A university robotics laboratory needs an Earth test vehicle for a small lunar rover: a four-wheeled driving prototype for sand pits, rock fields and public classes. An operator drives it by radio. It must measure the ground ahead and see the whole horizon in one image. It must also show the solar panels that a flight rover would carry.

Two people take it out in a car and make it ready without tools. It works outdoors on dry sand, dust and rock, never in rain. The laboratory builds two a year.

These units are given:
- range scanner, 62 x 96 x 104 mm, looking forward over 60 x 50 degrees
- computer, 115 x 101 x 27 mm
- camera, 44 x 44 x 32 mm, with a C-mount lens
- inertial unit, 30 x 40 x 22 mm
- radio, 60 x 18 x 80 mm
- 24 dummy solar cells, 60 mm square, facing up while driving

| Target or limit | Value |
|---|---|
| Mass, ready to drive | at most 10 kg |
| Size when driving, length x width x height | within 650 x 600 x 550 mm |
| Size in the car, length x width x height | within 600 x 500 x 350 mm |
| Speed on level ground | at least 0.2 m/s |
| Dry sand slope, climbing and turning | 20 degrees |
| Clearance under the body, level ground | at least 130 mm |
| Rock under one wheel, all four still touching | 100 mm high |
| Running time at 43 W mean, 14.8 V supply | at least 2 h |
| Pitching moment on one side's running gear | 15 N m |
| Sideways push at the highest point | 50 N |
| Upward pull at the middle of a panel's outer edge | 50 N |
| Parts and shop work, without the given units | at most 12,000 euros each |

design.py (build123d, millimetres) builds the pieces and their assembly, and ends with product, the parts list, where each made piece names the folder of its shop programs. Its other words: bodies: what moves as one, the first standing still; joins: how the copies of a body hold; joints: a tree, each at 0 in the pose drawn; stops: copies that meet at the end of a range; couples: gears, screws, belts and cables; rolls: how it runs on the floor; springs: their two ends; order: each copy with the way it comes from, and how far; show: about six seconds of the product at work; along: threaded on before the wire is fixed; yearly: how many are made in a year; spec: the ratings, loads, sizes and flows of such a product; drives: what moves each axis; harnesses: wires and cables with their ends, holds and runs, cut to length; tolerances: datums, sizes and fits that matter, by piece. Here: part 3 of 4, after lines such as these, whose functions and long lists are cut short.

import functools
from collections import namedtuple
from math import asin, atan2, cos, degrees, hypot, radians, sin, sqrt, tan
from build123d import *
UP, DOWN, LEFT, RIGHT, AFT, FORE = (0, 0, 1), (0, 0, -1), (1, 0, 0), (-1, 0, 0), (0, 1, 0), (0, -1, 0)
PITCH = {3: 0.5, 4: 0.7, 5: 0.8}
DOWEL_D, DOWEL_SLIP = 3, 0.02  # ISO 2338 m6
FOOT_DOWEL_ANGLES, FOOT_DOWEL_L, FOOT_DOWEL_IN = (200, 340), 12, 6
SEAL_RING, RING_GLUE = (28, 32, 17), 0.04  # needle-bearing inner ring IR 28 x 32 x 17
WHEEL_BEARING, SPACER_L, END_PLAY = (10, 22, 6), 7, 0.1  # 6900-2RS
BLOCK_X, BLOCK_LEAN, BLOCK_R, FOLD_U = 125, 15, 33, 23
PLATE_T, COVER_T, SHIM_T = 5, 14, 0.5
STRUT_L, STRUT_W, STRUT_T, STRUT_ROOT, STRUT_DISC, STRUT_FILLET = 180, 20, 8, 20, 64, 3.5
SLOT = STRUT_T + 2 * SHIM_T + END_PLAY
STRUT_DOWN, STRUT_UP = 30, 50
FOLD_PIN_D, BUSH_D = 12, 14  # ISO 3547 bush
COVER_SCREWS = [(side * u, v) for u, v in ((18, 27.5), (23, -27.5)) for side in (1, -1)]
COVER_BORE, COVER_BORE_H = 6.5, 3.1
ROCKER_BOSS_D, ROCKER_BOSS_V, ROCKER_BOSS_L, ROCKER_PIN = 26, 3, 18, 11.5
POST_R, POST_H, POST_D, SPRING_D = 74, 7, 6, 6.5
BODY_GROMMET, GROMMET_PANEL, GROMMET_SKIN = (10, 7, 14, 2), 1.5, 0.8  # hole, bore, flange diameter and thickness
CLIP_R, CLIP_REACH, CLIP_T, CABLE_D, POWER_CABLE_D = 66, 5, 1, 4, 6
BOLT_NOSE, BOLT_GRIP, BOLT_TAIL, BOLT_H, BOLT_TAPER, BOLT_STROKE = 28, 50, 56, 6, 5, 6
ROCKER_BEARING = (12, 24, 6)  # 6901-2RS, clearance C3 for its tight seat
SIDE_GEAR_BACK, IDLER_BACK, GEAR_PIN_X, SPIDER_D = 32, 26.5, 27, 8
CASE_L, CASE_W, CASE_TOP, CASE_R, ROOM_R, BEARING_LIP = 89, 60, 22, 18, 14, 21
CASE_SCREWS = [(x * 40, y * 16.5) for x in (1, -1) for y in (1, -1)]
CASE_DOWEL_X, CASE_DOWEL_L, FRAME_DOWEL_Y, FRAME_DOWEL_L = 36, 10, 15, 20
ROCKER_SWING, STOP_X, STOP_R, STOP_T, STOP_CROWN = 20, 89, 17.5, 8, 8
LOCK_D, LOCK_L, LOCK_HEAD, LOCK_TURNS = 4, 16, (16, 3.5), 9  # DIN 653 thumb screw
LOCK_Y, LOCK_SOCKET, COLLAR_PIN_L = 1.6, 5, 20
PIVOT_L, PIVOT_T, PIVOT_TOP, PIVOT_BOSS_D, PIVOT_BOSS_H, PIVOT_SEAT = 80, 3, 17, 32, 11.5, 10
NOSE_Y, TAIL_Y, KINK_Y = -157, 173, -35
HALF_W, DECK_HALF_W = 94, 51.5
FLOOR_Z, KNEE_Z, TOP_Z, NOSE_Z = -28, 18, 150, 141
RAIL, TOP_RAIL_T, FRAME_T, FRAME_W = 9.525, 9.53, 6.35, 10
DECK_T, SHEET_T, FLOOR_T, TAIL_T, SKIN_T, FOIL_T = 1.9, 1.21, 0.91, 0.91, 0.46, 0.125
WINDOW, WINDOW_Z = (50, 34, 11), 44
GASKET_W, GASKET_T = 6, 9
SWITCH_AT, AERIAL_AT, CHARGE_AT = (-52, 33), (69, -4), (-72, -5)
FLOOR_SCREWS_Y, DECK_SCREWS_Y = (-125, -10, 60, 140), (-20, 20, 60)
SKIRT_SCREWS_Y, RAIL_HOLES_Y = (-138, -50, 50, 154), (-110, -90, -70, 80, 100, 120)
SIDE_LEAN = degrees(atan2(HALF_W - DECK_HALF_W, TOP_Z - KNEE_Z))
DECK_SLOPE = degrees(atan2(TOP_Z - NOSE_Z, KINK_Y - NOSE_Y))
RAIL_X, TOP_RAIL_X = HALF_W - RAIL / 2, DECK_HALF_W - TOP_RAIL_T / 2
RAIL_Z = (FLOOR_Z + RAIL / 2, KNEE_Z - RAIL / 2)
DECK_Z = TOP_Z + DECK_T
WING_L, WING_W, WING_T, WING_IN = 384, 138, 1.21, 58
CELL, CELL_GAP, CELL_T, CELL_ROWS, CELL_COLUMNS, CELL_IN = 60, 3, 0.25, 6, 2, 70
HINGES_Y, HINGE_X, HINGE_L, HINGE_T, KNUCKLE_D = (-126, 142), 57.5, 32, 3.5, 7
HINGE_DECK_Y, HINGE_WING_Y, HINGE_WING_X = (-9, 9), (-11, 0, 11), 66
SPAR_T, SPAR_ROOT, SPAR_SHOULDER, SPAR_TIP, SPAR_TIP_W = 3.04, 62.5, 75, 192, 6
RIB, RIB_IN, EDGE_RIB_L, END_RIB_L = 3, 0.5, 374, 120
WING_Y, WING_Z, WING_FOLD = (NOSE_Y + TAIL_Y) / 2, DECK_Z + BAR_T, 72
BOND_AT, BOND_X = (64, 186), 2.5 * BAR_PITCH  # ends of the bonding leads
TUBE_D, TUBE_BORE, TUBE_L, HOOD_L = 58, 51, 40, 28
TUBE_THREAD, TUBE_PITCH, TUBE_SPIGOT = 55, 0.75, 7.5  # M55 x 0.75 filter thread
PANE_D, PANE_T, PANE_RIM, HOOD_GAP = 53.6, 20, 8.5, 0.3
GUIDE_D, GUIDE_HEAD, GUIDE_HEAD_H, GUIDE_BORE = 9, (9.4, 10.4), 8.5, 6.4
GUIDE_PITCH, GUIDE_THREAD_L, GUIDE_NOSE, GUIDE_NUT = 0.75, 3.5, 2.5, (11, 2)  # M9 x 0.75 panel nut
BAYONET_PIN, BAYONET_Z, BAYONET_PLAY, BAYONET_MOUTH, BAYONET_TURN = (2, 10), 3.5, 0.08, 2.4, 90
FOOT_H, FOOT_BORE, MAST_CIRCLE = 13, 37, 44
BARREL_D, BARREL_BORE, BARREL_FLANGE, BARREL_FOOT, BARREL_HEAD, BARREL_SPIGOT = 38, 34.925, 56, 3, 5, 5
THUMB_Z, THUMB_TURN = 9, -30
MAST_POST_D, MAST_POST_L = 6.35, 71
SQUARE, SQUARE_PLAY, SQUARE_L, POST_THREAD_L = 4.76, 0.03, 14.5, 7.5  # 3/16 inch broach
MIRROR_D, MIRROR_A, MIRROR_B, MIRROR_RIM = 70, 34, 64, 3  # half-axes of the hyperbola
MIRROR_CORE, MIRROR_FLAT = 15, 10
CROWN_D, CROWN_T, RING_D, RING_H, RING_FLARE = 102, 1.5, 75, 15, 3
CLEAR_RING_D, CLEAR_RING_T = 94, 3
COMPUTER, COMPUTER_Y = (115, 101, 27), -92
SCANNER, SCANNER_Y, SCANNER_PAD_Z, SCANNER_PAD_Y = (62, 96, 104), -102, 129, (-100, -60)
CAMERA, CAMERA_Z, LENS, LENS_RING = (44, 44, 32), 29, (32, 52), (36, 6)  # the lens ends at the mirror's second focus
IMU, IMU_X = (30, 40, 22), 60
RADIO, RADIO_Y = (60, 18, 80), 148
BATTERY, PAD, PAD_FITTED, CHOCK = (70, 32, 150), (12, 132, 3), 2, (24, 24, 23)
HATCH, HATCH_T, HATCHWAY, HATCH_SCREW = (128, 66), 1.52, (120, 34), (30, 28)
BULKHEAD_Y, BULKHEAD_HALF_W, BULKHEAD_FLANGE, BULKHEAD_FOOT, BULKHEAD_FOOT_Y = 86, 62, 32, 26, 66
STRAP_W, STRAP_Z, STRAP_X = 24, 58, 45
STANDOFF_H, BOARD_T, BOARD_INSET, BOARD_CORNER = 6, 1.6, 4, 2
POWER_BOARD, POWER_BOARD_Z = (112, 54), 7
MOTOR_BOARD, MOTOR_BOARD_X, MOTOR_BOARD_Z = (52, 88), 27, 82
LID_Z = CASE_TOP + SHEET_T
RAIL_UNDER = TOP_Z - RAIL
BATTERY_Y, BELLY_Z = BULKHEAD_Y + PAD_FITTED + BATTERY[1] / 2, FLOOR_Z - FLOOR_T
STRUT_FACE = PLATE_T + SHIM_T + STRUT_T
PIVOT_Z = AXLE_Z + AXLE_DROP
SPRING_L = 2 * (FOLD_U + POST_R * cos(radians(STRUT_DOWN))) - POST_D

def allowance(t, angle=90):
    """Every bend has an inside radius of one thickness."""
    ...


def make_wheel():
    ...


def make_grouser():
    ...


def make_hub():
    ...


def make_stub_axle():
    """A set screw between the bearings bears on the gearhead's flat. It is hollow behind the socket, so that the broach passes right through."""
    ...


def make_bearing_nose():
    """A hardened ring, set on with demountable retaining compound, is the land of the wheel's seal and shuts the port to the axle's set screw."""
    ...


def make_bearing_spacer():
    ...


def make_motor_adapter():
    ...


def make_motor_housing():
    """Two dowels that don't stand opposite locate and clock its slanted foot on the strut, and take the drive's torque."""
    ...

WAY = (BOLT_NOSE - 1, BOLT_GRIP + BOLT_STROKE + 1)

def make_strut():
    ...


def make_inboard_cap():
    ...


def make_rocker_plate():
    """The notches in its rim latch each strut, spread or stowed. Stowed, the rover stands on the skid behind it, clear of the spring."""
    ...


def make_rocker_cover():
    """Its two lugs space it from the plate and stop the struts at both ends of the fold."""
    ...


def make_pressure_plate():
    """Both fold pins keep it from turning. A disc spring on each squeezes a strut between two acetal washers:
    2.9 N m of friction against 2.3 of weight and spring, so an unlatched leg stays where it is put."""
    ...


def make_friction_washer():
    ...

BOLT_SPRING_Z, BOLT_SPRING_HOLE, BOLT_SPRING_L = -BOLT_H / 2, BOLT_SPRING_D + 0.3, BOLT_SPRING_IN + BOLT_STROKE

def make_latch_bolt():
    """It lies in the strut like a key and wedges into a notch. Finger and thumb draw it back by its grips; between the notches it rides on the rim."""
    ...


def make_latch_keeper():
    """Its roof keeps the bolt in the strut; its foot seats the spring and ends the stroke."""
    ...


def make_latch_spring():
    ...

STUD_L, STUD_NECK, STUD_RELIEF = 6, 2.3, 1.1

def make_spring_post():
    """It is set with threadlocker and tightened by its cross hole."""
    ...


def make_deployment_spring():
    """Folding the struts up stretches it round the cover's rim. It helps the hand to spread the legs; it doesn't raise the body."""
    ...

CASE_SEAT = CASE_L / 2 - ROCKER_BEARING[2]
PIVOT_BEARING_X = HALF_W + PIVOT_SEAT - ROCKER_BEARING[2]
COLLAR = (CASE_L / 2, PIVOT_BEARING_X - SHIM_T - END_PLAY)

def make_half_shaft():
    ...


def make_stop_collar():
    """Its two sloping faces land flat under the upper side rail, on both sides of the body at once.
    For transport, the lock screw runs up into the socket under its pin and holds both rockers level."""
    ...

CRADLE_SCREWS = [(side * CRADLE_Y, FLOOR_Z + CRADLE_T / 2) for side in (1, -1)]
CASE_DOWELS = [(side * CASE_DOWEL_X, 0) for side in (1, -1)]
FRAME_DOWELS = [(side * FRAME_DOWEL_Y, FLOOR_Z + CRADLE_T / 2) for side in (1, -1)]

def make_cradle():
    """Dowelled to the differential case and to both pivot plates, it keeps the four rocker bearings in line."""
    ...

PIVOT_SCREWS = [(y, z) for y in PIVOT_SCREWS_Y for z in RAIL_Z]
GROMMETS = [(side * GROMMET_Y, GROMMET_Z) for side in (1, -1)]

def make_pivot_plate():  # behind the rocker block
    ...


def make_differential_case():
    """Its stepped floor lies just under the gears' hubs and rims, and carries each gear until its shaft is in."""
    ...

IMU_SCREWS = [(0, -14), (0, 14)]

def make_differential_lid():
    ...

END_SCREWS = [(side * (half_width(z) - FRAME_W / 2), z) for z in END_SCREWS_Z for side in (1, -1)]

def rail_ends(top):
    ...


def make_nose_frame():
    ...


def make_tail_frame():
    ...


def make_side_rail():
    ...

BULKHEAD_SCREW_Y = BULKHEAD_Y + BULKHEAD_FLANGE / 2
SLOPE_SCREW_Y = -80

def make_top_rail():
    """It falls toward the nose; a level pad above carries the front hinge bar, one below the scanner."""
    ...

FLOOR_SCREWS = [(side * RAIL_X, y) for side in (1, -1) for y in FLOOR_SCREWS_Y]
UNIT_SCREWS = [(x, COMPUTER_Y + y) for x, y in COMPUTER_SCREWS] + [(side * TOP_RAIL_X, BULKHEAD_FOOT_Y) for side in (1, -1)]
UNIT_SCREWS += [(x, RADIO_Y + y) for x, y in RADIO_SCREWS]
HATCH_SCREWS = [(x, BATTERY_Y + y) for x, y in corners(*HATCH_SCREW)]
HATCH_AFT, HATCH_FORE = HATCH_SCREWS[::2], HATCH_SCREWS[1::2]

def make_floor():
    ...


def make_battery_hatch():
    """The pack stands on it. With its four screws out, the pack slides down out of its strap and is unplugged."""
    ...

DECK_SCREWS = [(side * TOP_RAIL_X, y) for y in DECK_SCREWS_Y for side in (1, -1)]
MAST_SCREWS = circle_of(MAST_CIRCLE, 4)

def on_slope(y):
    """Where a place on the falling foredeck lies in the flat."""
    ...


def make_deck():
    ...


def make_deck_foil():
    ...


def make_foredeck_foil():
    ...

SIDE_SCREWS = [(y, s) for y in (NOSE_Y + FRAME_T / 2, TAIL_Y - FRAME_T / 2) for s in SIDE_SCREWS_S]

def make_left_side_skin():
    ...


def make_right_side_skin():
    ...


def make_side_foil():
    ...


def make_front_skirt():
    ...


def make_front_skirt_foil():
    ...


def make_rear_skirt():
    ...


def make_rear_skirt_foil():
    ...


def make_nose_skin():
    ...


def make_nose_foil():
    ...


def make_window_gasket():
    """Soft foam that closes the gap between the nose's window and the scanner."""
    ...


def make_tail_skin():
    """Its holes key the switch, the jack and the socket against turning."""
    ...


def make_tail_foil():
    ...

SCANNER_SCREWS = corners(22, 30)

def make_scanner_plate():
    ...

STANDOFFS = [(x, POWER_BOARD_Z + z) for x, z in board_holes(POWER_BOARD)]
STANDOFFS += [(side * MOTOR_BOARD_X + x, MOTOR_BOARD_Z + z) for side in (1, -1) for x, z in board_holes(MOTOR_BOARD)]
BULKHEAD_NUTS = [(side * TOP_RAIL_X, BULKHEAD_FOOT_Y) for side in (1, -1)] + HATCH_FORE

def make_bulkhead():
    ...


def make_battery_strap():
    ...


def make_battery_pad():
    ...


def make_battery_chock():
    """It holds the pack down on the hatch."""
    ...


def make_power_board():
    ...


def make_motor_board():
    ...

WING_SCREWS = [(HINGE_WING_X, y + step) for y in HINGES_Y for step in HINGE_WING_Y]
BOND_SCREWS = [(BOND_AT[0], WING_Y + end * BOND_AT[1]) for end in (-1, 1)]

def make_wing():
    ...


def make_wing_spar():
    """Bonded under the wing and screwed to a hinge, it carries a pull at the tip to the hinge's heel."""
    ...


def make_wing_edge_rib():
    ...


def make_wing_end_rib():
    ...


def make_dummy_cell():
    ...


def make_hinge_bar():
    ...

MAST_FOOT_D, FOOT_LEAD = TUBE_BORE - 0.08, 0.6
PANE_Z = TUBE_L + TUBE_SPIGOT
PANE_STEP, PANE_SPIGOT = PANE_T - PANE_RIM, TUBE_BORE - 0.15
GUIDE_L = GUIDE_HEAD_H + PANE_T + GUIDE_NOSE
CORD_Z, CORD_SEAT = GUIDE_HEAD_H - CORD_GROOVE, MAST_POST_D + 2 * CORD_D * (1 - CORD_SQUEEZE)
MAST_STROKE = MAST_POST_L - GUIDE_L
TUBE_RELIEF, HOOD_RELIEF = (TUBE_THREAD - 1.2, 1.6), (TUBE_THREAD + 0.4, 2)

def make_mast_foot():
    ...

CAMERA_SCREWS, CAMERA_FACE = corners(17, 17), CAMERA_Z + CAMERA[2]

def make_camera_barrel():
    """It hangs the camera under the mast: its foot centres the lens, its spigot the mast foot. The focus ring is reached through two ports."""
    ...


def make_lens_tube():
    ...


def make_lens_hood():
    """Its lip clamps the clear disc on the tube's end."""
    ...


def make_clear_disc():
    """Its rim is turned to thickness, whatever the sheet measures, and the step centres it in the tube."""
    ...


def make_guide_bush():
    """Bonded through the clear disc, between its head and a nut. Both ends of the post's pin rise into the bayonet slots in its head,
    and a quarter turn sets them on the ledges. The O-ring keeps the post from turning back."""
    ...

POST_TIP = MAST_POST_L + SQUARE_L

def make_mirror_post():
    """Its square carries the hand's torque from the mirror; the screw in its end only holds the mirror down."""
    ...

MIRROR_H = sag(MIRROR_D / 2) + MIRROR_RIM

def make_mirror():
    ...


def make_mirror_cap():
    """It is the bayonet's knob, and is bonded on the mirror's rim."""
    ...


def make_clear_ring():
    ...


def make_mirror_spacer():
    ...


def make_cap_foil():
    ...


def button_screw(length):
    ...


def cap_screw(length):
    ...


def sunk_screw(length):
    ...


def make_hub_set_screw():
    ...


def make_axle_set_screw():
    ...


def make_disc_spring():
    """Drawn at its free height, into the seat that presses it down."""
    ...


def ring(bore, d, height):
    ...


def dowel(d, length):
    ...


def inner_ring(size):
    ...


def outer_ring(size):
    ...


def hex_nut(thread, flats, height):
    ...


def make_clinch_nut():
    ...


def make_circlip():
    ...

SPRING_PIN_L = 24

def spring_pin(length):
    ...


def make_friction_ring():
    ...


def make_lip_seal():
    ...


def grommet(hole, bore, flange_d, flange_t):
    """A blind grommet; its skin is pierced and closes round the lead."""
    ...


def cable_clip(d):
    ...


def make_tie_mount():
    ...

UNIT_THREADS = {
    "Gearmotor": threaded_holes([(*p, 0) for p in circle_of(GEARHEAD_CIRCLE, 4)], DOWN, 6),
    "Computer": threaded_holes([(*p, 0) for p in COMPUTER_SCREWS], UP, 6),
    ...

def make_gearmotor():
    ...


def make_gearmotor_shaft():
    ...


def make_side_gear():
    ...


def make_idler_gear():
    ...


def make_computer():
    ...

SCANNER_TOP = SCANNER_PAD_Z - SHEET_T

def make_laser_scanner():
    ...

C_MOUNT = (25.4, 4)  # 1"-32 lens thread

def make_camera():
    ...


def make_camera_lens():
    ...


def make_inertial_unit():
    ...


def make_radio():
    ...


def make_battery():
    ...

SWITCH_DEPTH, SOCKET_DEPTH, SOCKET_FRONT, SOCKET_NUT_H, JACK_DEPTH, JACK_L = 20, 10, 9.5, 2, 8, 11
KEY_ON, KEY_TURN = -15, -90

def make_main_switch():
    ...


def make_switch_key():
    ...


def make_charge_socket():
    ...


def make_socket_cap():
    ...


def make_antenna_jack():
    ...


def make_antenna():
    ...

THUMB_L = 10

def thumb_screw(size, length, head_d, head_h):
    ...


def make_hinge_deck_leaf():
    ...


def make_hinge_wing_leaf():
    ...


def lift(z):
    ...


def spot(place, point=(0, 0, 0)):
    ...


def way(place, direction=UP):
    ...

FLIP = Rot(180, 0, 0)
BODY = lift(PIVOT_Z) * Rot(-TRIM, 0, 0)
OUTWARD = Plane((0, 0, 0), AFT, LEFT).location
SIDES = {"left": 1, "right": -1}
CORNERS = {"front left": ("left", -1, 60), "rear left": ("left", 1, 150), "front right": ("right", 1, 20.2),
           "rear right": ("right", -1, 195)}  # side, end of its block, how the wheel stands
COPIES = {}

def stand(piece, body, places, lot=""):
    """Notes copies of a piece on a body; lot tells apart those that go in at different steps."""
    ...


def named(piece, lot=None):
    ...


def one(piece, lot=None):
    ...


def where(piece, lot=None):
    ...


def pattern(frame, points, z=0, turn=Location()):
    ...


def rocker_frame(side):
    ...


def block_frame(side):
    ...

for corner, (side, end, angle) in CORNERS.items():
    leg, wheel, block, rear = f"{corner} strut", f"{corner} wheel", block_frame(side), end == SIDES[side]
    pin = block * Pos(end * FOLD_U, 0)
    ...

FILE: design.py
for side, sign in SIDES.items():
    rocker, wing, shaft, block = f"{side} rocker", f"{side} wing", rocker_frame(side), block_frame(side)
    about = Rot(0, 0, 90 - 90 * sign)
    wall, across = BODY * about * OUTWARD, Rot(0, 90, 0)
    cover = block * lift(PLATE_T + SLOT)
    lower = BODY * Pos(sign * HALF_W, 0) * OUTWARD
    upper = lower * Pos(0, KNEE_Z) * Rot(-sign * SIDE_LEAN, 0, 0)
    skin, foil = (lift(0), lift(SKIN_T)) if sign > 0 else (lift(-SKIN_T), lift(-SKIN_T - FOIL_T))
    facing = Location() if sign > 0 else FLIP
    hinges = pattern(BODY, [(sign * HINGE_X, y) for y in HINGES_Y], WING_Z, about)
    tip = BODY * Pos(sign * (WING_IN + WING_W - RIB_IN - RIB / 2), WING_Y, WING_Z - WING_T - RIB / 2)
    rail_clips = pattern(BODY, [(sign * RAIL_X, y) for y in FLOOR_SCREWS_Y[1:3]], KNEE_Z, Rot(0, 0, -90 * sign))
    cells = [(sign * (CELL_IN + CELL / 2 + i * (CELL + CELL_GAP)), WING_Y + (k - (CELL_ROWS - 1) / 2) * (CELL + CELL_GAP))
             for i in range(CELL_COLUMNS) for k in range(CELL_ROWS)]
    for piece, body, places in [
        ("Rocker plate", rocker, block),
        ("Rocker cover", rocker, cover),
        ("Pressure plate", rocker, block * lift(STRUT_FACE + SHIM_T)),
        ("Cover screw", rocker, pattern(cover, COVER_SCREWS, COVER_T - COVER_BORE_H)),
        ("Deployment spring", rocker, block * Pos(-SPRING_L / 2, -POST_R * sin(radians(STRUT_DOWN)), STRUT_FACE + POST_H) * across),
        ("Half shaft", rocker, shaft),
        ("Rocker pin", rocker, shaft * lift(BLOCK_X - ROCKER_PIN) * across),
        ("Stop collar", rocker, BODY * Pos(sign * STOP_X - STOP_T / 2, 0) * OUTWARD),
        ("Collar pin", rocker, shaft * Pos(0, COLLAR_PIN_L / 2 + LOCK_SOCKET - STOP_R, STOP_X) * Rot(90, 0, 0)),
        ("Side gear", rocker, shaft),
        ("Gear pin", rocker, shaft * lift(GEAR_PIN_X) * Rot(-90, 0, 0)),
        ("Case bearing inner", rocker, shaft * lift(CASE_SEAT)),
        ("Case bearing outer", "body", shaft * lift(CASE_SEAT)),
        ("Shaft shim", rocker, shaft * lift(COLLAR[1])),
        ("Pivot bearing inner", rocker, shaft * lift(PIVOT_BEARING_X)),
        ("Pivot bearing outer", "body", shaft * lift(PIVOT_BEARING_X)),
        ("Frame dowel", "body", pattern(wall, FRAME_DOWELS, HALF_W + PIVOT_T - FRAME_DOWEL_L)),
        ("Pivot plate", "body", wall * lift(HALF_W)),
        ("Pivot screw", "body", pattern(wall, PIVOT_SCREWS, HALF_W + PIVOT_T)),
        ("Cradle screw", "body", pattern(wall, CRADLE_SCREWS, HALF_W + PIVOT_T)),
        ("Body grommet", "body", pattern(wall, GROMMETS, HALF_W + GROMMET_PANEL)),
        ("Top rail", "body", BODY * Pos(sign * TOP_RAIL_X, 0) * OUTWARD),
        (f"{side.title()} side skin", "body", upper * skin),
        ("Side foil", "body", upper * foil),
        ("Front skirt", "body", lower * skin),
        ("Front skirt foil", "body", lower * foil),
        ("Rear skirt", "body", lower * skin),
        ("Rear skirt foil", "body", lower * foil),
        ("Skin screw", "body", pattern(upper, SIDE_SCREWS, sign * SKIN_T, facing)
         + pattern(lower, [(y, RAIL_Z[0]) for y in SKIRT_SCREWS_Y], sign * SKIN_T, facing)),
        ("Knee screw", "body", pattern(lower, [(y, RAIL_Z[1]) for y in SKIRT_SCREWS_Y], 2 * sign * SKIN_T, facing)),
        ("Hinge deck leaf", "body", hinges),
        ("Hinge screw", "body", [hinge * Pos(TOP_RAIL_X - HINGE_X, y, HINGE_T) for hinge in hinges for y in HINGE_DECK_Y]),
        ("Hinge wing leaf", wing, hinges),
        ("Wing", wing, BODY * (lift(WING_Z - WING_T) if sign > 0 else lift(WING_Z) * Rot(0, 180, 0))),
        ("Wing screw", wing, pattern(BODY, [(sign * x, y) for x, y in WING_SCREWS], WING_Z + HINGE_T)),
        ("Bond screw", wing, pattern(BODY, [(sign * x, y) for x, y in BOND_SCREWS], WING_Z)),
        ("Panel nut", wing, pattern(BODY, [(sign * x, y) for x, y in BOND_SCREWS], WING_Z - WING_T, FLIP * Rot(0, 0, 30))),
        ("Bond screw", "body", pattern(BODY, [(sign * BOND_X, y) for y in HINGES_Y], WING_Z)),
        ("Cable clip", "body", rail_clips[0]),
        ("Cable clip" if sign > 0 else "Power clip", "body", rail_clips[1]),
        ("Clip screw", "body", [clip * lift(2 * CLIP_T) for clip in rail_clips]),
        ("Dummy cell", wing, pattern(BODY, cells, WING_Z)),
        ("Wing spar", wing, pattern(BODY, [(0, y) for y in HINGES_Y], WING_Z - WING_T - SPAR_T, about)),
        ("Wing edge rib", wing, tip),
        ("Wing end rib", wing, pattern(tip, [(-sign * (RIB + END_RIB_L / 2), end * ((WING_L - RIB) / 2 - RIB_IN)) for end in (1, -1)], 0, Rot(0, 0, 90))),
    ]:
        stand(piece, body, places, side)

NOSE = BODY * Plane((0, NOSE_Y, 0), LEFT, FORE).location
TAIL = BODY * Plane((0, TAIL_Y, 0), RIGHT, AFT).location
UPRIGHT = BODY * Plane((0, BULKHEAD_Y, 0), LEFT, FORE).location
ABOUT_Y = Rot(0, 180, 0)
FOREDECK_ROOT = Vector(0, KINK_Y + allowance(DECK_T, DECK_SLOPE) / 2, -DECK_T)
FOREDECK = BODY * lift(TOP_Z) * Pos(FOREDECK_ROOT) * Rot(DECK_SLOPE, 0, 0) * Pos(-FOREDECK_ROOT) * Pos(0, allowance(DECK_T, DECK_SLOPE))
SWITCH, AERIAL, CHARGE = (TAIL * Pos(-x, z) for x, z in (SWITCH_AT, AERIAL_AT, CHARGE_AT))
PANE = BODY * lift(DECK_Z + PANE_Z - PANE_STEP)
BOTH = (1, -1)

for end, name in ((1, "front idler"), (-1, "rear idler")):
    stand("Idler gear", name, BODY * Rot(end * 90, 0, 0), name)
for frame, top, skin, lot in ((NOSE, NOSE_Z, SKIN_T, "nose"), (TAIL, TOP_Z, TAIL_T, "tail")):
    stand("Rail screw", "body", pattern(frame, rail_ends(top)[:4], -0.09), "lower")
    stand("Rail screw", "body", pattern(frame, rail_ends(top)[4:], -0.09), "top")
    stand("Skin screw", "body", pattern(frame, END_SCREWS, skin), lot)

for piece, places, *lot in [
    ("Floor", BODY * lift(BELLY_Z)),
    ("Side rail", pattern(BODY, [(s * RAIL_X, 0) for s in BOTH], RAIL_Z[0]), "bottom"),
    ("Side rail", pattern(BODY, [(s * RAIL_X, 0) for s in BOTH], RAIL_Z[1]), "knee"),
    ("Floor screw", pattern(BODY, FLOOR_SCREWS, BELLY_Z, FLIP), "rails"),
    ("Cradle", BODY * lift(FLOOR_Z)),
    ("Case dowel", pattern(BODY, CASE_DOWELS, FLOOR_Z + 0.5)),
    ("Case screw", pattern(BODY, CASE_SCREWS, BELLY_Z, FLIP)),
    ("Floor screw", pattern(BODY, UNIT_SCREWS, BELLY_Z, FLIP), "units"),
    ("Nose frame", NOSE * lift(-FRAME_T)),
    ("Tail frame", TAIL * lift(-FRAME_T)),
    ("Nose skin", NOSE),
    ("Nose foil", NOSE * lift(SKIN_T)),
    ("Window gasket", NOSE * Pos(0, WINDOW_Z, -GASKET_T)),
    ("Tail skin", TAIL * lift(TAIL_T) * ABOUT_Y),
    ("Tail foil", TAIL * lift(TAIL_T + FOIL_T) * ABOUT_Y),
    ("Differential case", BODY),
    ("Spider pin", BODY * Pos(0, CASE_W / 2) * Rot(90, 0, 0)),
    ("Differential lid", BODY * lift(CASE_TOP)),
    ("Unit screw", pattern(BODY, CASE_SCREWS, LID_Z), "lid"),
    ("Camera", BODY * lift(CAMERA_Z)),
    ("Camera lens", BODY * lift(CAMERA_FACE)),
    ("Camera barrel", BODY * lift(CAMERA_FACE)),
    ("Camera screw", pattern(BODY, CAMERA_SCREWS, CAMERA_FACE + BARREL_FOOT)),
    ("Inertial unit", BODY * Pos(IMU_X, 0, LID_Z)),
    ("Unit screw", pattern(BODY * Pos(IMU_X, 0), IMU_SCREWS, CASE_TOP, FLIP), "imu"),
    ("Computer", BODY * Pos(0, COMPUTER_Y, FLOOR_Z)),
    ("Laser scanner", BODY * Pos(0, SCANNER_Y, SCANNER_TOP)),
    ("Scanner plate", BODY * lift(SCANNER_TOP)),
    ("Unit screw", pattern(BODY * Pos(0, SCANNER_Y), SCANNER_SCREWS, SCANNER_PAD_Z), "scanner"),
    ("Unit screw", pattern(BODY, [(s * TOP_RAIL_X, y) for s in BOTH for y in SCANNER_PAD_Y], SCANNER_TOP, FLIP), "plate"),
    ("Bulkhead", UPRIGHT),
    ("Unit screw", pattern(BODY, [(s * TOP_RAIL_X, BULKHEAD_SCREW_Y) for s in BOTH], RAIL_UNDER - SHEET_T, FLIP), "bulkhead"),
    ("Clinch nut", pattern(BODY, BULKHEAD_NUTS, FLOOR_Z + SHEET_T) + pattern(UPRIGHT, [(s * STRAP_X, STRAP_Z) for s in BOTH], SHEET_T), "bulkhead"),
    ("Clinch nut", pattern(BODY, HATCH_AFT, FLOOR_Z), "floor"),
    ("Standoff", pattern(UPRIGHT, STANDOFFS)),
    ("Power board", UPRIGHT * Pos(0, POWER_BOARD_Z, STANDOFF_H)),
    ("Motor board", pattern(UPRIGHT, [(s * MOTOR_BOARD_X, MOTOR_BOARD_Z) for s in BOTH], STANDOFF_H)),
    ("Unit screw", pattern(UPRIGHT, STANDOFFS, STANDOFF_H + BOARD_T), "boards"),
    ("Battery", BODY * Pos(0, BATTERY_Y, BELLY_Z)),
    ("Battery hatch", BODY * lift(BELLY_Z - HATCH_T)),
    ("Floor screw", pattern(BODY, HATCH_SCREWS, BELLY_Z - HATCH_T, FLIP), "hatch"),
    ("Battery pad", UPRIGHT * Pos(0, BELLY_Z + BATTERY[2] / 2, -PAD[2])),
    ("Battery chock", BODY * Pos(0, BATTERY_Y, RAIL_UNDER - SHEET_T - CHOCK[2])),
    ("Battery strap", UPRIGHT * Pos(0, STRAP_Z, -BATTERY[1] - PAD_FITTED - SHEET_T) * Rot(0, 0, 90)),
    ("Unit screw", pattern(UPRIGHT, [(s * STRAP_X, STRAP_Z) for s in BOTH], -SHEET_T, FLIP), "strap"),
    ("Radio", BODY * Pos(0, RADIO_Y, FLOOR_Z)),
    ("Main switch", SWITCH),
    ("Switch nut", SWITCH * lift(TAIL_T)),
    ("Charge socket", CHARGE),
    ("Socket nut", CHARGE * lift(TAIL_T)),
    ("Socket cap", CHARGE * lift(SOCKET_FRONT)),
    ("Antenna jack", AERIAL),
    ("Jack nut", AERIAL * lift(TAIL_T)),
    ("Antenna", AERIAL * lift(JACK_L - 5) * Rot(0, 0, 7)),
    ("Deck", BODY * lift(TOP_Z)),
    ("Deck foil", BODY * lift(DECK_Z)),
    ("Foredeck foil", FOREDECK * lift(DECK_T)),
    ("Skin screw", pattern(BODY, DECK_SCREWS, DECK_Z) + pattern(FOREDECK, [(s * TOP_RAIL_X, on_slope(SLOPE_SCREW_Y)) for s in BOTH], DECK_T),
     "deck"),
    ("Hinge bar", pattern(BODY, [(0, y) for y in HINGES_Y], DECK_Z)),
    ("Mast foot", BODY * lift(DECK_Z)),
    ("Mast screw", pattern(BODY, MAST_SCREWS, DECK_Z + FOOT_H)),
    ("Lens tube", BODY * lift(DECK_Z)),
    ("Thumb screw", BODY * Rot(0, 0, THUMB_TURN) * Pos(MAST_FOOT_D / 2 + THUMB_L, 0, DECK_Z + THUMB_Z) * Rot(0, 90, 0)),
    ("Clear disc", PANE),
    ("Guide bush", PANE * lift(-GUIDE_HEAD_H)),
    ("Guide nut", PANE * lift(PANE_T)),
    ("Friction ring", PANE * lift(CORD_Z - GUIDE_HEAD_H)),
    ("Lens hood", BODY * lift(DECK_Z + TUBE_L + HOOD_GAP)),
]:
    stand(piece, "body", places, *lot)
stand("Switch key", "switch key", SWITCH * Rot(0, 0, KEY_ON))
stand("Lock screw", "rocker lock", BODY * Pos(STOP_X, LOCK_Y, BELLY_Z - LOCK_TURNS * PITCH[LOCK_D]) * FLIP)
stand("Mirror post", "mirror", where("Guide bush"))
stand("Bayonet pin", "mirror", where("Mirror post") * Pos(-BAYONET_PIN[1] / 2, 0, BAYONET_Z) * Rot(0, 90, 0))
stand("Mirror", "mirror", where("Mirror post") * lift(MAST_POST_L))
stand("Mirror spacer", "mirror", where("Mirror") * lift(MIRROR_CORE))
stand("Mirror cap", "mirror", where("Mirror") * lift(MIRROR_H - MIRROR_RIM))
stand("Clear ring", "mirror", where("Mirror cap") * lift(RING_H - RING_FLARE - CLEAR_RING_T))
stand("Cap foil", "mirror", where("Mirror cap") * lift(RING_H + CROWN_T))
stand("Mirror screw", "mirror", where("Cap foil"))


def copies(piece, shape):
    return [place * shape for place, _, _ in COPIES[piece]]


if __name__ == "__main__":
    assembly = Compound(children=[
        *copies("Wheel", make_wheel()),  # Wheel
        *copies("Grouser", make_grouser()),  # Grouser
        *copies("Hub", make_hub()),  # Hub
        *copies("Stub axle", make_stub_axle()),  # Stub axle
        *copies("Bearing nose", make_bearing_nose()),  # Bearing nose
        *copies("Bearing spacer", make_bearing_spacer()),  # Bearing spacer
        *copies("Motor adapter", make_motor_adapter()),  # Motor adapter
        *copies("Motor housing", make_motor_housing()),  # Motor housing
        *copies("Strut", make_strut()),  # Strut
        *copies("Inboard cap", make_inboard_cap()),  # Inboard cap
        *copies("Rocker cover", make_rocker_cover()),  # Rocker cover
        *copies("Rocker plate", make_rocker_plate()),  # Rocker plate
        *copies("Latch bolt", make_latch_bolt()),  # Latch bolt
        *copies("Latch keeper", make_latch_keeper()),  # Latch keeper
        *copies("Latch spring", make_latch_spring()),  # Latch spring
        *copies("Spring post", make_spring_post()),  # Spring post
        *copies("Deployment spring", make_deployment_spring()),  # Deployment spring
        *copies("Half shaft", make_half_shaft()),  # Half shaft
        *copies("Pivot plate", make_pivot_plate()),  # Pivot plate
        *copies("Differential case", make_differential_case()),  # Differential case
        *copies("Differential lid", make_differential_lid()),  # Differential lid
        *copies("Nose frame", make_nose_frame()),  # Nose frame
        *copies("Tail frame", make_tail_frame()),  # Tail frame
        *copies("Side rail", make_side_rail()),  # Side rail
        *copies("Top rail", make_top_rail()),  # Top rail
        *copies("Floor", make_floor()),  # Floor
        *copies("Deck", make_deck()),  # Deck
        *copies("Left side skin", make_left_side_skin()),  # Left side skin
        *copies("Right side skin", make_right_side_skin()),  # Right side skin
        *copies("Front skirt", make_front_skirt()),  # Front skirt
        *copies("Rear skirt", make_rear_skirt()),  # Rear skirt
        *copies("Nose skin", make_nose_skin()),  # Nose skin
        *copies("Tail skin", make_tail_skin()),  # Tail skin
        *copies("Deck foil", make_deck_foil()),  # Deck foil
        *copies("Foredeck foil", make_foredeck_foil()),  # Foredeck foil
        *copies("Side foil", make_side_foil()),  # Side foil
        *copies("Front skirt foil", make_front_skirt_foil()),  # Front skirt foil
        *copies("Rear skirt foil", make_rear_skirt_foil()),  # Rear skirt foil
        *copies("Nose foil", make_nose_foil()),  # Nose foil
        *copies("Tail foil", make_tail_foil()),  # Tail foil
        *copies("Cap foil", make_cap_foil()),  # Cap foil
        *copies("Scanner plate", make_scanner_plate()),  # Scanner plate
        *copies("Camera barrel", make_camera_barrel()),  # Camera barrel
        *copies("Bulkhead", make_bulkhead()),  # Bulkhead
        *copies("Battery strap", make_battery_strap()),  # Battery strap
        *copies("Power board", make_power_board()),  # Power board
        *copies("Motor board", make_motor_board()),  # Motor board
        *copies("Wing", make_wing()),  # Wing
        *copies("Dummy cell", make_dummy_cell()),  # Dummy cell
        *copies("Hinge bar", make_hinge_bar()),  # Hinge bar
        *copies("Mast foot", make_mast_foot()),  # Mast foot
        *copies("Clear disc", make_clear_disc()),  # Clear disc
        *copies("Mirror cap", make_mirror_cap()),  # Mirror cap
        *copies("Lens tube", make_lens_tube()),  # Lens tube
        *copies("Lens hood", make_lens_hood()),  # Lens hood
        *copies("Mirror post", make_mirror_post()),  # Mirror post
        *copies("Mirror", make_mirror()),  # Mirror
        *copies("Mirror spacer", make_mirror_spacer()),  # Mirror spacer
        *copies("Battery pad", make_battery_pad()),  # Battery pad
        *copies("Battery chock", make_battery_chock()),  # Battery chock
        *copies("Stop collar", make_stop_collar()),  # Stop collar
        *copies("Cradle", make_cradle()),  # Cradle
        *copies("Guide bush", make_guide_bush()),  # Guide bush
        *copies("Battery hatch", make_battery_hatch()),  # Battery hatch
        *copies("Window gasket", make_window_gasket()),  # Window gasket
        *copies("Wing edge rib", make_wing_edge_rib()),  # Wing edge rib
        *copies("Wing end rib", make_wing_end_rib()),  # Wing end rib
        *copies("Wing spar", make_wing_spar()),  # Wing spar
        *copies("Pressure plate", make_pressure_plate()),  # Pressure plate
        *copies("Friction washer", make_friction_washer()),  # Friction washer
        *copies("Clear ring", make_clear_ring()),  # Clear ring
        *copies("Gearmotor", make_gearmotor()),  # Gearmotor
        *copies("Gearmotor shaft", make_gearmotor_shaft()),  # Gearmotor shaft
        *copies("Side gear", make_side_gear()),  # Side gear
        *copies("Idler gear", make_idler_gear()),  # Idler gear
        *copies("Computer", make_computer()),  # Computer
        *copies("Laser scanner", make_laser_scanner()),  # Laser scanner
        *copies("Camera", make_camera()),  # Camera
        *copies("Camera lens", make_camera_lens()),  # Camera lens
        *copies("Inertial unit", make_inertial_unit()),  # Inertial unit
        *copies("Radio", make_radio()),  # Radio
        *copies("Battery", make_battery()),  # Battery
        *copies("Main switch", make_main_switch()),  # Main switch
        *copies("Switch key", make_switch_key()),  # Switch key
        *copies("Switch nut", hex_nut(12, 14, 2.5)),  # Switch nut
        *copies("Charge socket", make_charge_socket()),  # Charge socket
        *copies("Socket nut", hex_nut(12, 14, SOCKET_NUT_H)),  # Socket nut
        *copies("Socket cap", make_socket_cap()),  # Socket cap
        *copies("Antenna jack", make_antenna_jack()),  # Antenna jack
        *copies("Jack nut", hex_nut(6.35, 8, 2)),  # Jack nut
        *copies("Antenna", make_antenna()),  # Antenna
        *copies("Thumb screw", thumb_screw(3, THUMB_L, 8, 4)),  # Thumb screw
        *copies("Lock screw", thumb_screw(LOCK_D, LOCK_L, *LOCK_HEAD)),  # Lock screw
        *copies("Guide nut", hex_nut(GUIDE_D, *GUIDE_NUT)),  # Guide nut
        *copies("Hinge deck leaf", make_hinge_deck_leaf()),  # Hinge deck leaf
        *copies("Hinge wing leaf", make_hinge_wing_leaf()),  # Hinge wing leaf
        *copies("Fold bush", ring(FOLD_PIN_D + 0.04, BUSH_D, STRUT_T)),  # Fold bush
        *copies("Disc spring", make_disc_spring()),  # Disc spring
        *copies("Disc seat", ring(FOLD_PIN_D + 0.1, 18, SHIM_T)),  # Disc seat
        *copies("Shaft shim", ring(ROCKER_BEARING[0] + 0.1, 18, SHIM_T)),  # Shaft shim
        *copies("Seal ring", ring(*SEAL_RING)),  # Seal ring
        *copies("Circlip", make_circlip()),  # Circlip
        *copies("Rocker pin", spring_pin(SPRING_PIN_L)),  # Rocker pin
        *copies("Gear pin", spring_pin(SPRING_PIN_L)),  # Gear pin
        *copies("Lip seal", make_lip_seal()),  # Lip seal
        *copies("Body grommet", grommet(*BODY_GROMMET)),  # Body grommet
        *copies("Cable clip", cable_clip(CABLE_D)),  # Cable clip
        *copies("Power clip", cable_clip(POWER_CABLE_D)),  # Power clip
        *copies("Tie mount", make_tie_mount()),  # Tie mount
        *copies("Wheel bearing inner", inner_ring(WHEEL_BEARING)),  # Wheel bearing inner
        *copies("Wheel bearing outer", outer_ring(WHEEL_BEARING)),  # Wheel bearing outer
        *copies("Case bearing inner", inner_ring(ROCKER_BEARING)),  # Case bearing inner
        *copies("Case bearing outer", outer_ring(ROCKER_BEARING)),  # Case bearing outer
        *copies("Pivot bearing inner", inner_ring(ROCKER_BEARING)),  # Pivot bearing inner
        *copies("Pivot bearing outer", outer_ring(ROCKER_BEARING)),  # Pivot bearing outer
        *copies("Fold pin", dowel(FOLD_PIN_D, 28)),  # Fold pin
        *copies("Collar pin", spring_pin(COLLAR_PIN_L)),  # Collar pin
        *copies("Spider pin", dowel(SPIDER_D, CASE_W)),  # Spider pin
        *copies("Standoff", ring(3, 4.2, STANDOFF_H)),  # Standoff
        *copies("Clinch nut", make_clinch_nut()),  # Clinch nut
        *copies("Friction ring", make_friction_ring()),  # Friction ring
        *copies("Bayonet pin", dowel(*BAYONET_PIN)),  # Bayonet pin
        *copies("Foot dowel", dowel(DOWEL_D, FOOT_DOWEL_L)),  # Foot dowel
        *copies("Case dowel", dowel(DOWEL_D, CASE_DOWEL_L)),  # Case dowel
        *copies("Frame dowel", dowel(DOWEL_D, FRAME_DOWEL_L)),  # Frame dowel
        *copies("Hub set screw", make_hub_set_screw()),  # Hub set screw
        *copies("Axle set screw", make_axle_set_screw()),  # Axle set screw
        *copies("Cap screw", button_screw(8)),  # Cap screw
        *copies("Knee screw", button_screw(6)),  # Knee screw
        *copies("Camera screw", button_screw(8)),  # Camera screw
        *copies("Mast screw", cap_screw(20)),  # Mast screw
        *copies("Grouser screw", button_screw(3)),  # Grouser screw
        *copies("Nose screw", cap_screw(12)),  # Nose screw
        *copies("Cover screw", cap_screw(25)),  # Cover screw
        *copies("Housing screw", button_screw(16)),  # Housing screw
        *copies("Pivot screw", cap_screw(12)),  # Pivot screw
        *copies("Clip screw", button_screw(8)),  # Clip screw
        *copies("Hub screw", button_screw(12)),  # Hub screw
        *copies("Gearhead screw", sunk_screw(8)),  # Gearhead screw
        *copies("Rail screw", sunk_screw(12)),  # Rail screw
        *copies("Skin screw", button_screw(6)),  # Skin screw
        *copies("Floor screw", button_screw(6)),  # Floor screw
        *copies("Unit screw", button_screw(6)),  # Unit screw
        *copies("Panel nut", hex_nut(3, 5.5, 2.4)),  # Panel nut
        *copies("Wing screw", button_screw(8)),  # Wing screw
        *copies("Bond screw", button_screw(5)),  # Bond screw
        *copies("Cradle screw", cap_screw(20)),  # Cradle screw
        *copies("Case screw", button_screw(12)),  # Case screw
        *copies("Keeper screw", button_screw(16)),  # Keeper screw
        *copies("Root clip screw", button_screw(16)),  # Root clip screw
        *copies("Hinge screw", button_screw(16)),  # Hinge screw
        *copies("Mirror screw", button_screw(35)),  # Mirror screw
    ])

AL, HARD_AL, SHEET_AL, STAINLESS = "aluminium 6061-T6", "aluminium 7075-T6", "aluminium 5052-H32", "stainless steel 303"
TOUGH_STEEL = "alloy steel 42CrMo4"  # bought quenched and tempered
BRIGHT, SATIN, BLACK, GOLD, BLACK_STEEL = "aluminium", "#e9eaea anodised", "black anodised", "#c9ab80 plastic", "blackened steel"


def made(piece, material, finish, **more):
    return {piece: {"folder": piece.lower().replace(" ", "_"), "material": material, "finish": finish, **more}}


def thread(male, d, pitch, start, end, x=0, y=0):
    return {"male": male, "d": d, "pitch": pitch, "from": [x, y, start], "to": [x, y, end]}


def unit(piece, name, material, finish, grams, *threads):
    fixing = [{"male": False, "d": 3, "pitch": PITCH[3], "from": list(h.at), "to": list(Vector(h.at) + Vector(h.along) * h.depth)}
              for h in UNIT_THREADS.get(piece, [])]
    return {piece: {"bought": name, "material": material, "finish": finish, "grams": grams, "threads": fixing + list(threads)}}


GEARMOTOR = "planetary gear motor 32 mm, 12 V 12 W, 246:1, 25 rpm, 2.5 N m, with two-channel encoder and suppression capacitors"
HINGE = "cast stainless torque hinge 32 x 26, leaves 3.5 thick, 0.8 N m, with a stop when flat"
MAIN_SWITCH = "battery cut-off switch with red key and detent, M12 bush and two locating pegs, 24 V 20 A"
SPRING_PIN = ("slotted spring pin ISO 8752 4 x 24, stainless", "stainless spring steel 301", "stainless steel", 1.4)
SHIM_RING = ("shim ring DIN 988 12 x 18 x 0.5", "steel", "steel", 0.55)
SCREWS = {
    BLACK_STEEL: {"Nose": "ISO4762 M3x12", "Cover": "ISO4762 M3x25", "Housing": "ISO7380 M3x16", "Keeper": "ISO7380 M3x16",
                  "Pivot": "ISO4762 M3x12", "Cradle": "ISO4762 M3x20", "Clip": "ISO7380 M3x8", "Root clip": "ISO7380 M3x16", "Hub set": "ISO4026 M5x8",
                  "Cap": "ISO7380 M3x8", "Knee": "ISO7380 M3x6", "Mast": "ISO4762 M3x20"},
    "stainless steel": {"Hub": "ISO7380 M3x12", "Gearhead": "ISO10642 M3x8", "Rail": "ISO10642 M3x12", "Skin": "ISO7380 M3x6",
                        "Floor": "ISO7380 M3x6", "Unit": "ISO7380 M3x6", "Case": "ISO7380 M3x12", "Wing": "ISO7380 M3x8",
                        "Bond": "ISO7380 M3x5", "Hinge": "ISO7380 M3x16", "Mirror": "ISO7380 M3x35", "Camera": "ISO7380 M3x8"},
}
PIECES = {
    **made("Wheel", AL, SATIN), **made("Grouser", SHEET_AL, SATIN), **made("Hub", AL, "#857b74 anodised"),
    **made("Stub axle", TOUGH_STEEL, BLACK_STEEL),
    **made("Bearing nose", AL, BRIGHT), **made("Bearing spacer", AL, BRIGHT), **made("Motor adapter", AL, BRIGHT),
    **made("Motor housing", AL, BRIGHT),
    **made("Strut", HARD_AL, BRIGHT), **made("Inboard cap", SHEET_AL, BLACK), **made("Rocker cover", AL, BRIGHT),
    **made("Rocker plate", AL, BRIGHT), **made("Latch bolt", STAINLESS, "stainless steel"),
    **made("Spring post", STAINLESS, "stainless steel", threads=[thread(True, 3, PITCH[3], -STUD_RELIEF, -STUD_L)]),
    **made("Deployment spring", "stainless steel 304", "#a8957c steel"),
    **made("Half shaft", HARD_AL, BRIGHT), **made("Pivot plate", AL, BRIGHT), **made("Differential case", AL, BRIGHT),
    **made("Differential lid", SHEET_AL, BRIGHT),
    **made("Nose frame", AL, BLACK), **made("Tail frame", AL, BLACK), **made("Side rail", AL, BLACK), **made("Top rail", AL, BLACK),
    **made("Floor", SHEET_AL, BRIGHT), **made("Deck", SHEET_AL, BRIGHT), **made("Left side skin", SHEET_AL, BRIGHT),
    **made("Front skirt", SHEET_AL, BRIGHT),
    **made("Rear skirt", SHEET_AL, BRIGHT), **made("Nose skin", SHEET_AL, BRIGHT), **made("Tail skin", SHEET_AL, BRIGHT),
    **made("Deck foil", "PET", GOLD), **made("Foredeck foil", "PET", GOLD), **made("Side foil", "PET", GOLD), **made("Front skirt foil", "PET", GOLD),
    **made("Rear skirt foil", "PET", GOLD), **made("Nose foil", "PET", GOLD), **made("Tail foil", "PET", GOLD), **made("Cap foil", "PET", GOLD),
    **made("Scanner plate", SHEET_AL, BRIGHT), **made("Camera barrel", AL, BLACK), **made("Bulkhead", SHEET_AL, BRIGHT),
    **made("Battery strap", SHEET_AL, BRIGHT),
    **made("Power board", "FR4", "green"), **made("Motor board", "FR4", "green"),
    **made("Wing", SHEET_AL, SATIN), **made("Dummy cell", "PET", "#27458f plastic"), **made("Hinge bar", AL, BRIGHT),
    **made("Mast foot", AL, BLACK), **made("Clear disc", "acrylic", "clear"), **made("Mirror cap", AL, BLACK),
    **made("Stop collar", HARD_AL, BRIGHT), **made("Cradle", AL, BRIGHT),
    **made("Guide bush", STAINLESS, "stainless steel", threads=[thread(True, GUIDE_D, GUIDE_PITCH, GUIDE_L - GUIDE_THREAD_L, GUIDE_L)]),
    **made("Mirror spacer", AL, BRIGHT),
    **made("Battery pad", "foam", "black rubber"), **made("Battery chock", "foam", "black rubber"),
    **made("Lens tube", AL, BLACK, threads=[thread(True, TUBE_THREAD, TUBE_PITCH, TUBE_L + TUBE_RELIEF[1], PANE_Z)]),
    **made("Lens hood", AL, BLACK, threads=[thread(False, TUBE_THREAD, TUBE_PITCH, 0, TUBE_SPIGOT)]),
    **made("Mirror post", HARD_AL, BLACK, threads=[thread(False, 3, PITCH[3], POST_TIP, POST_TIP - POST_THREAD_L)]),
    **made("Mirror", AL, "polished nickel"),
    **made("Latch keeper", AL, BLACK), **made("Latch spring", "stainless steel 304", "stainless steel"),
    **made("Battery hatch", SHEET_AL, BRIGHT), **made("Window gasket", "foam", "#55585a rubber"),
    **made("Wing edge rib", HARD_AL, BRIGHT), **made("Wing end rib", AL, BRIGHT), **made("Wing spar", AL, BRIGHT),
    **made("Right side skin", SHEET_AL, BRIGHT), **made("Clear ring", "acrylic", "clear"),
    **made("Pressure plate", "stainless steel 304", "stainless steel"), **made("Friction washer", "acetal (POM)", "white plastic"),
    **unit("Gearmotor", GEARMOTOR, "steel", "steel", 190), **unit("Gearmotor shaft", GEARMOTOR, "steel", "steel", 5),
    **unit("Side gear", "mitre gear, module 1.25, 30 teeth, bore 12, cross-drilled", "steel", "steel", 58),
    **unit("Idler gear", "mitre gear, module 1.25, 30 teeth, bore 8 in a flanged bronze bush", "steel", "steel", 42),
    **unit("Computer", "fanless x86 computer, 12 V 6 W, with USB, Ethernet and RS-485 headers", "aluminium", "black paint", 290),
    **unit("Laser scanner", "MEMS-mirror laser range imager, 60 x 50 degrees, 12 V 4 W", "aluminium", "#77787c paint", 480),
    **unit("Camera", "10 megapixel USB camera, C mount, 5 V 1 W", "aluminium", "red paint", 80,
           thread(False, C_MOUNT[0], 0.794, CAMERA[2], CAMERA[2] - 6)),
    **unit("Camera lens", "C-mount lens, 8 mm", "aluminium", "black paint", 70, thread(True, C_MOUNT[0], 0.794, 0, -C_MOUNT[1])),
    **unit("Inertial unit", "six-axis inertial unit, USB, 5 V 0.2 W", "ABS", "red plastic", 25),
    **unit("Radio", "2.4 GHz wireless LAN bridge, 12 V 2 W, U.FL port", "ABS", "#b8701e plastic", 73),
    **unit("Battery", "protected lithium-ion battery pack 14.8 V 6.6 Ah, 98 Wh, with balancer, thermistor and MR30 socket", "PVC",
           "#2447a8 plastic", 620),
    **unit("Main switch", MAIN_SWITCH, "PA6", "black plastic", 22, thread(True, 12, 1, 0, 9)),
    **unit("Switch key", MAIN_SWITCH, "PA6", "red plastic", 9),
    **unit("Switch nut", "panel nut M12x1", "brass", "nickel", 1, thread(False, 12, 1, 0, 2.5)),
    **unit("Charge socket", "GX12 aviation connector, panel socket with two flats, 3 pins, 125 V, 5 A", "zinc", "nickel", 6.1,
           thread(True, 12, 1, 0, SOCKET_FRONT)),
    **unit("Socket nut", "panel nut M12x1, 2 high", "brass", "nickel", 1, thread(False, 12, 1, 0, SOCKET_NUT_H)),
    **unit("Socket cap", "push-on dust cap for a GX12 socket", "rubber", "red rubber", 0.5),
    **unit("Antenna jack", "SMA bulkhead jack", "brass", "nickel", 4, thread(True, 6.35, 0.706, 0, JACK_L)),
    **unit("Jack nut", "SMA panel nut 1/4-36", "brass", "nickel", 0.5, thread(False, 6.35, 0.706, 0, 2)),
    **unit("Antenna", "2.4 GHz rod antenna with SMA elbow", "ABS", "black plastic", 14, thread(False, 6.35, 0.706, 0, 5)),
    **unit("Thumb screw", "knurled thumb screw M3 x 10, head 8", STAINLESS, BLACK_STEEL, 2, thread(True, 3, PITCH[3], 0, -THUMB_L)),
    **unit("Lock screw", "knurled thumb screw DIN 653 M4 x 16, with nylon locking patch", "steel", BLACK_STEEL, 7,
           thread(True, LOCK_D, PITCH[LOCK_D], 0, -LOCK_L)),
    **unit("Guide nut", "thin panel nut M9x0.75, hexagon 11, 2 thick, brass", "brass", "nickel", 0.78, thread(False, GUIDE_D, GUIDE_PITCH, 0, GUIDE_NUT[1])),
    **unit("Hinge deck leaf", HINGE, "stainless steel 304", "stainless steel", 16),
    **unit("Hinge wing leaf", HINGE, "stainless steel 304", "stainless steel", 12),
    **unit("Fold bush", "wrapped composite bush 12 x 14 x 8", "bronze", "bronze", 2.5),
    **unit("Disc spring", "disc spring DIN 2093 C, 25 x 12.2 x 0.7, 600 N", "spring steel", BLACK_STEEL, 2.05),
    **unit("Shaft shim", *SHIM_RING), **unit("Disc seat", *SHIM_RING),
    **unit("Circlip", "shaft circlip DIN 471 10 x 1, groove 9.6 x 1.1", "spring steel", BLACK_STEEL, 0.4),
    **unit("Rocker pin", *SPRING_PIN), **unit("Gear pin", *SPRING_PIN),
    **unit("Collar pin", "slotted spring pin ISO 8752 4 x 20, stainless", *SPRING_PIN[1:3], 1.2),
    **unit("Seal ring", "inner ring IR 28 x 32 x 17, 60 HRC, plunge-ground for seals", "bearing steel 100Cr6", "steel", 25),
    **unit("Lip seal", "rotary shaft seal 32 x 45 x 7, type AS, nbr", "rubber", "black rubber", 12),
    **unit("Body grommet", "rubber grommet, blind, for a 10 mm hole, 10 x 7, 1.5 mm panel", "rubber", "black rubber", 0.72),
    **unit("Cable clip", "nylon P-clip 4 mm, 7 wide, M3, black", "PA6", "black plastic", 0.3),
    **unit("Power clip", "nylon P-clip 6 mm, 7 wide, M3, black", "PA6", "black plastic", 0.4),
    **unit("Tie mount", "self-adhesive cable tie mount 13 x 13", "PA6", "white plastic", 0.3),
    # Ordered with rubber seals, the 6901 in clearance C3; listed by their plain numbers
    **{f"{kind} bearing {half}": {"bought": f"BEARING {number}"} for kind, number in (("Wheel", 6900), ("Case", 6901), ("Pivot", 6901))
       for half in ("inner", "outer")},
    "Fold pin": {"bought": "ISO2338 12x28"}, "Spider pin": {"bought": "ISO2338 8x60"}, "Bayonet pin": {"bought": "ISO2338 2x10"},
    **{f"{kind} dowel": {"bought": f"ISO2338 {DOWEL_D}x{length}"} for kind, length in (("Foot", FOOT_DOWEL_L), ("Case", CASE_DOWEL_L),
                                                                                       ("Frame", FRAME_DOWEL_L))},
    "Standoff": {"bought": "STANDOFF M3x6"}, "Clinch nut": {"bought": "CLINCH M3"}, "Friction ring": {"bought": "ORING 6x1.5"},
    "Panel nut": {"bought": "ISO4032 M3"}, "Grouser screw": {"bought": "ISO7380 M3x3", "finish": BLACK_STEEL},
    "Axle set screw": {"bought": "ISO4026 M4x4", "finish": BLACK_STEEL},  # set with liquid threadlocker
    **{f"{kind} screw": {"bought": f"{size} with nylon locking patch", "finish": finish}
       for finish, screws in SCREWS.items() for kind, size in screws.items()},
}
PIECES["Strut"]["threads"] = [thread(False, 3, PITCH[3], 0, STRUT_T, POST_R)]
for piece in ("Cable clip", "Power clip", "Circlip", "Disc spring"):
    PIECES[piece]["flexible"] = True

BODIES = {"body": []}
for piece, all_copies in COPIES.items():
    for k, (_, body, _) in enumerate(all_copies, 1):
        BODIES.setdefault(body, []).append(f"{piece}-{k}")


def joined(piece, to, how, lot=None):
    return [[copy, one(to, lot), how] for copy, _ in named(piece, lot)]


def hinge(name, on, place, axis=UP, moves=None, **more):
    return {"name": name, "type": "hinge", "on": on, "moves": moves or name, "at": spot(place), "axis": way(place, axis), **more}


JOINS = joined("Standoff", "Bulkhead", "press") + joined("Spider pin", "Differential case", "press") + joined("Tie mount", "Floor", "glue")
JOINS += joined("Battery pad", "Bulkhead", "glue") + joined("Battery chock", "Bulkhead", "glue")
JOINS += [[nut, one(sheet), "press"] for lot, sheet in (("bulkhead", "Bulkhead"), ("floor", "Floor"))
          for nut, _ in named("Clinch nut", lot)]
JOINS += joined("Guide bush", "Clear disc", "glue") + joined("Bayonet pin", "Mirror post", "press") + joined("Window gasket", "Nose skin", "glue")
JOINS += joined("Mirror cap", "Mirror", "glue") + joined("Clear ring", "Mirror cap", "glue")
JOINS += joined("Case dowel", "Cradle", "press") + joined("Frame dowel", "Cradle", "press") + joined("Socket cap", "Charge socket", "press")

for foil, under in (("Deck foil", "Deck"), ("Foredeck foil", "Deck"), ("Nose foil", "Nose skin"), ("Tail foil", "Tail skin"),
                    ("Cap foil", "Mirror cap")):
    JOINS += joined(foil, under, "glue")
JOINTS = [hinge(name, "body", where("Idler gear", name)) for name in ("front idler", "rear idler")]
JOINTS += [hinge("switch key", "body", SWITCH, range=[KEY_TURN, 0], holds_by=["Main switch-1", "Switch key-1"])]
# The mirror is raised and stowed by hand: a quarter turn frees its bayonet. Below the sleeve it can turn further, to no effect
JOINTS += [{**hinge("mirror", "body", where("Guide bush"), range={"slide": [-MAST_STROKE, 0], "turn": [0, BAYONET_TURN]},
                    after={"mirror.turn": BAYONET_TURN}, holds_by=["Friction ring-1", "Mirror post-1"]), "type": "turn-slide"}]
STOPS = [{"joint": joint, "at": at, "between": [copy, "Guide bush-1"]}
         for joint, at, copy in (("mirror.slide", 0, "Bayonet pin-1"), ("mirror.slide", -MAST_STROKE, "Mirror-1"), ("mirror.turn", 0, "Bayonet pin-1"))]
JOINTS += [{**hinge("rocker lock", "body", where("Lock screw"), DOWN, range=[0, 360 * LOCK_TURNS], pitch=PITCH[LOCK_D]), "type": "screw"}]
STOPS += [{"joint": "rocker lock", "at": 360 * LOCK_TURNS, "between": ["Lock screw-1", "Floor-1"]}]
SPRINGS, DRIVES = [], []
ROCKER_RANGE = [-ROCKER_SWING, ROCKER_SWING]

for side, sign in SIDES.items():
    # The case bearing is pressed on its shaft (k6) and slides into the case, where it is shut in between the lip and the shaft's collar.
    # The pivot bearing's inner ring is a push fit (h6) up to its shim, not a press; spring pins are drawn as closed by their holes
    for piece, to, how in (("Collar pin", "Half shaft", "press"), ("Collar pin", "Stop collar", "press"),
                           ("Rocker pin", "Half shaft", "press"), ("Rocker pin", "Rocker plate", "press"),
                           ("Gear pin", "Half shaft", "press"), ("Gear pin", "Side gear", "press"), ("Case bearing inner", "Half shaft", "press"),
                           ("Pivot bearing inner", "Half shaft", "press"),
                           ("Pivot bearing outer", "Pivot plate", "press"), ("Side foil", f"{side.title()} side skin", "glue"),
                           ("Front skirt foil", "Front skirt", "glue"),
                           ("Rear skirt foil", "Rear skirt", "glue"), ("Dummy cell", "Wing", "glue"), ("Wing edge rib", "Wing", "glue"),
                           ("Wing end rib", "Wing", "glue"), ("Wing spar", "Wing", "glue")):
        JOINS += joined(piece, to, how, side)
    # Nobody lifts the rover for this: uneven ground moves and holds the rockers, and the differential holds the body
    JOINTS.append(hinge(f"{side} rocker", "body", Pos(sign * HALF_W, 0, PIVOT_Z), LEFT, range=ROCKER_RANGE, lifted=True, holds_by="load"))
    # From level, on the hinges' heels, to lying along the side
    JOINTS.append(hinge(f"{side} wing", "body", where("Hinge deck leaf", side) * lift(KNUCKLE_D / 2), AFT, range=[0, WING_FOLD],
                        holds_by=[one("Hinge deck leaf", side), one("Hinge wing leaf", side)]))
    STOPS.append({"joint": f"{side} wing", "at": 0, "between": [one("Hinge wing leaf", side), one("Hinge deck leaf", side)]})
    STOPS += [{"joint": f"{side} rocker", "at": at, "between": [one("Stop collar", side), named("Side rail", "knee")[sign < 0][0]]}
              for at in ROCKER_RANGE]
    ends = [[f"{end} {side} strut", spot(where("Spring post", f"{end} {side}"), (0, 0, POST_H))] for end in ("front", "rear")]
    # Straight only while the struts are spread: stowed, it bends round the underside of the cover and is about 270 long
    SPRINGS.append({"copy": one("Deployment spring", side), "from": ends[0], "to": ends[1]})

for corner, (side, end, _) in CORNERS.items():
    # Bush and seal are sold oversize and drawn as fitted; the bearings are transition fits, kept by shoulders and the circlip
    for piece, to in (("Fold bush", "Strut"), ("Lip seal", "Wheel"), ("Wheel bearing inner", "Stub axle"), ("Wheel bearing outer", "Bearing nose"),
                      ("Foot dowel", "Motor housing")):
        JOINS += joined(piece, to, "press", corner)
    JOINS += joined("Seal ring", "Bearing nose", "glue", corner)
    JOINS.append([one("Fold pin", corner), one("Rocker cover", side), "press"])
    bolt, (coil, seat) = one("Latch bolt", corner), named("Latch spring", corner)[0]
    JOINTS.append({**hinge(f"{corner} lock", f"{corner} strut", where("Latch bolt", corner) * Pos(sum(WAY) / 2, 0), LEFT, range=[0, BOLT_STROKE]),
                   "type": "slide"})
    SPRINGS.append({"copy": coil, "from": [f"{corner} strut", spot(seat, (0, 0, BOLT_SPRING_L))], "to": [f"{corner} lock", spot(seat)]})
    STOPS += [{"joint": f"{corner} lock", "at": at, "between": [bolt, copy]}
              for at, copy in ((0, one("Rocker plate", side)), (BOLT_STROKE, one("Latch keeper", corner)))]
    # With the belly on a box, the legs are folded or spread one at a time against their friction; the bolt drops into its notch at either end.
    JOINTS.append(hinge(f"{corner} fold", f"{side} rocker", where("Strut", corner) * lift(STRUT_T / 2), (0, 0, end), f"{corner} strut",
                        range=[0, STRUT_DOWN + STRUT_UP], lifted=True,
                        after={f"{corner} lock": BOLT_STROKE, f"{side} wing": WING_FOLD}, holds_by=[bolt, one("Rocker plate", side)]))
    JOINTS.append(hinge(f"{corner} wheel", f"{corner} strut", Pos(spot(where("Bearing spacer", corner))), LEFT))
    STOPS += [{"joint": f"{corner} fold", "at": at, "between": [one("Strut", corner), one("Rocker cover", side)]}
              for at in (0, STRUT_DOWN + STRUT_UP)]
    DRIVES.append({"joint": f"{corner} wheel", "by": [one("Gearmotor", corner), one("Gearmotor shaft", corner)], "rated": 2, "peak": 4, "speed": 150})


# ---------------------------------------------------------------- order of assembly

def put(piece, lot=None, side=UP, travel=20, pick=slice(None)):
    """Steps for the copies of a lot, each from that side of its own frame; those that come the same way share a step."""
    steps = {}
    for copy, place in named(piece, lot)[pick]:
        steps.setdefault(tuple(way(place, side)), []).append(copy)
    return [{"put": names, "from": list(direction), "travel": travel} for direction, names in steps.items()]


def first(piece, lot=None):
    return [{"put": [one(piece, lot)]}]


def together(*steps):
    return [{**steps[0][0], "put": [copy for step in steps for copy in step[0]["put"]]}]


def bearing(kind, lot, side, k=0, travel=30):
    return together(*(put(f"{kind} bearing {half}", lot, side, travel, slice(k, k + 1)) for half in ("outer", "inner")))


def group(name, steps, place, side=UP, travel=60):
    return [{"group": name, "steps": steps}, {"put": [f"@{name}"], "from": way(place, side), "travel": travel}]


def leg_steps(c):
    # The axle is pressed into the outboard bearing while the bore behind is still open for a tube anvil under the inner ring.
    # Then, with nose and axle end both backed, a flat sleeve presses the inboard bearing home by both its rings: no force crosses the balls.
    nose = first("Bearing nose", c) + bearing("Wheel", c, DOWN, 1) + put("Stub axle", c, UP, 30)
    nose += put("Bearing spacer", c, DOWN) + bearing("Wheel", c, DOWN) + put("Circlip", c, DOWN)
    motor = first("Motor adapter", c) + together(put("Gearmotor", c, DOWN), put("Gearmotor shaft", c)) + put("Gearhead screw", c)
    bushed = first("Strut", c) + put("Fold bush", c) + put("Spring post", c)
    bushed += put("Latch bolt", c, DOWN) + put("Latch spring", c) + put("Latch keeper", c, LEFT, 30) + put("Keeper screw", c)
    drive, strut = where("Motor housing", c), where("Strut", c)
    return (first("Motor housing", c) + put("Foot dowel", c, DOWN) + group(f"{c} motor", motor, drive, UP, 80) + group(f"{c} nose", nose, drive)
            + put("Nose screw", c) + put("Axle set screw", c, UP, 30) + put("Seal ring", c, UP, 45) + group(f"{c} bushed strut", bushed, strut, DOWN)
            + put("Inboard cap", c, DOWN) + put("Housing screw", c) + put("Cap screw", c) + put("Cable clip", c) + put("Root clip screw", c))
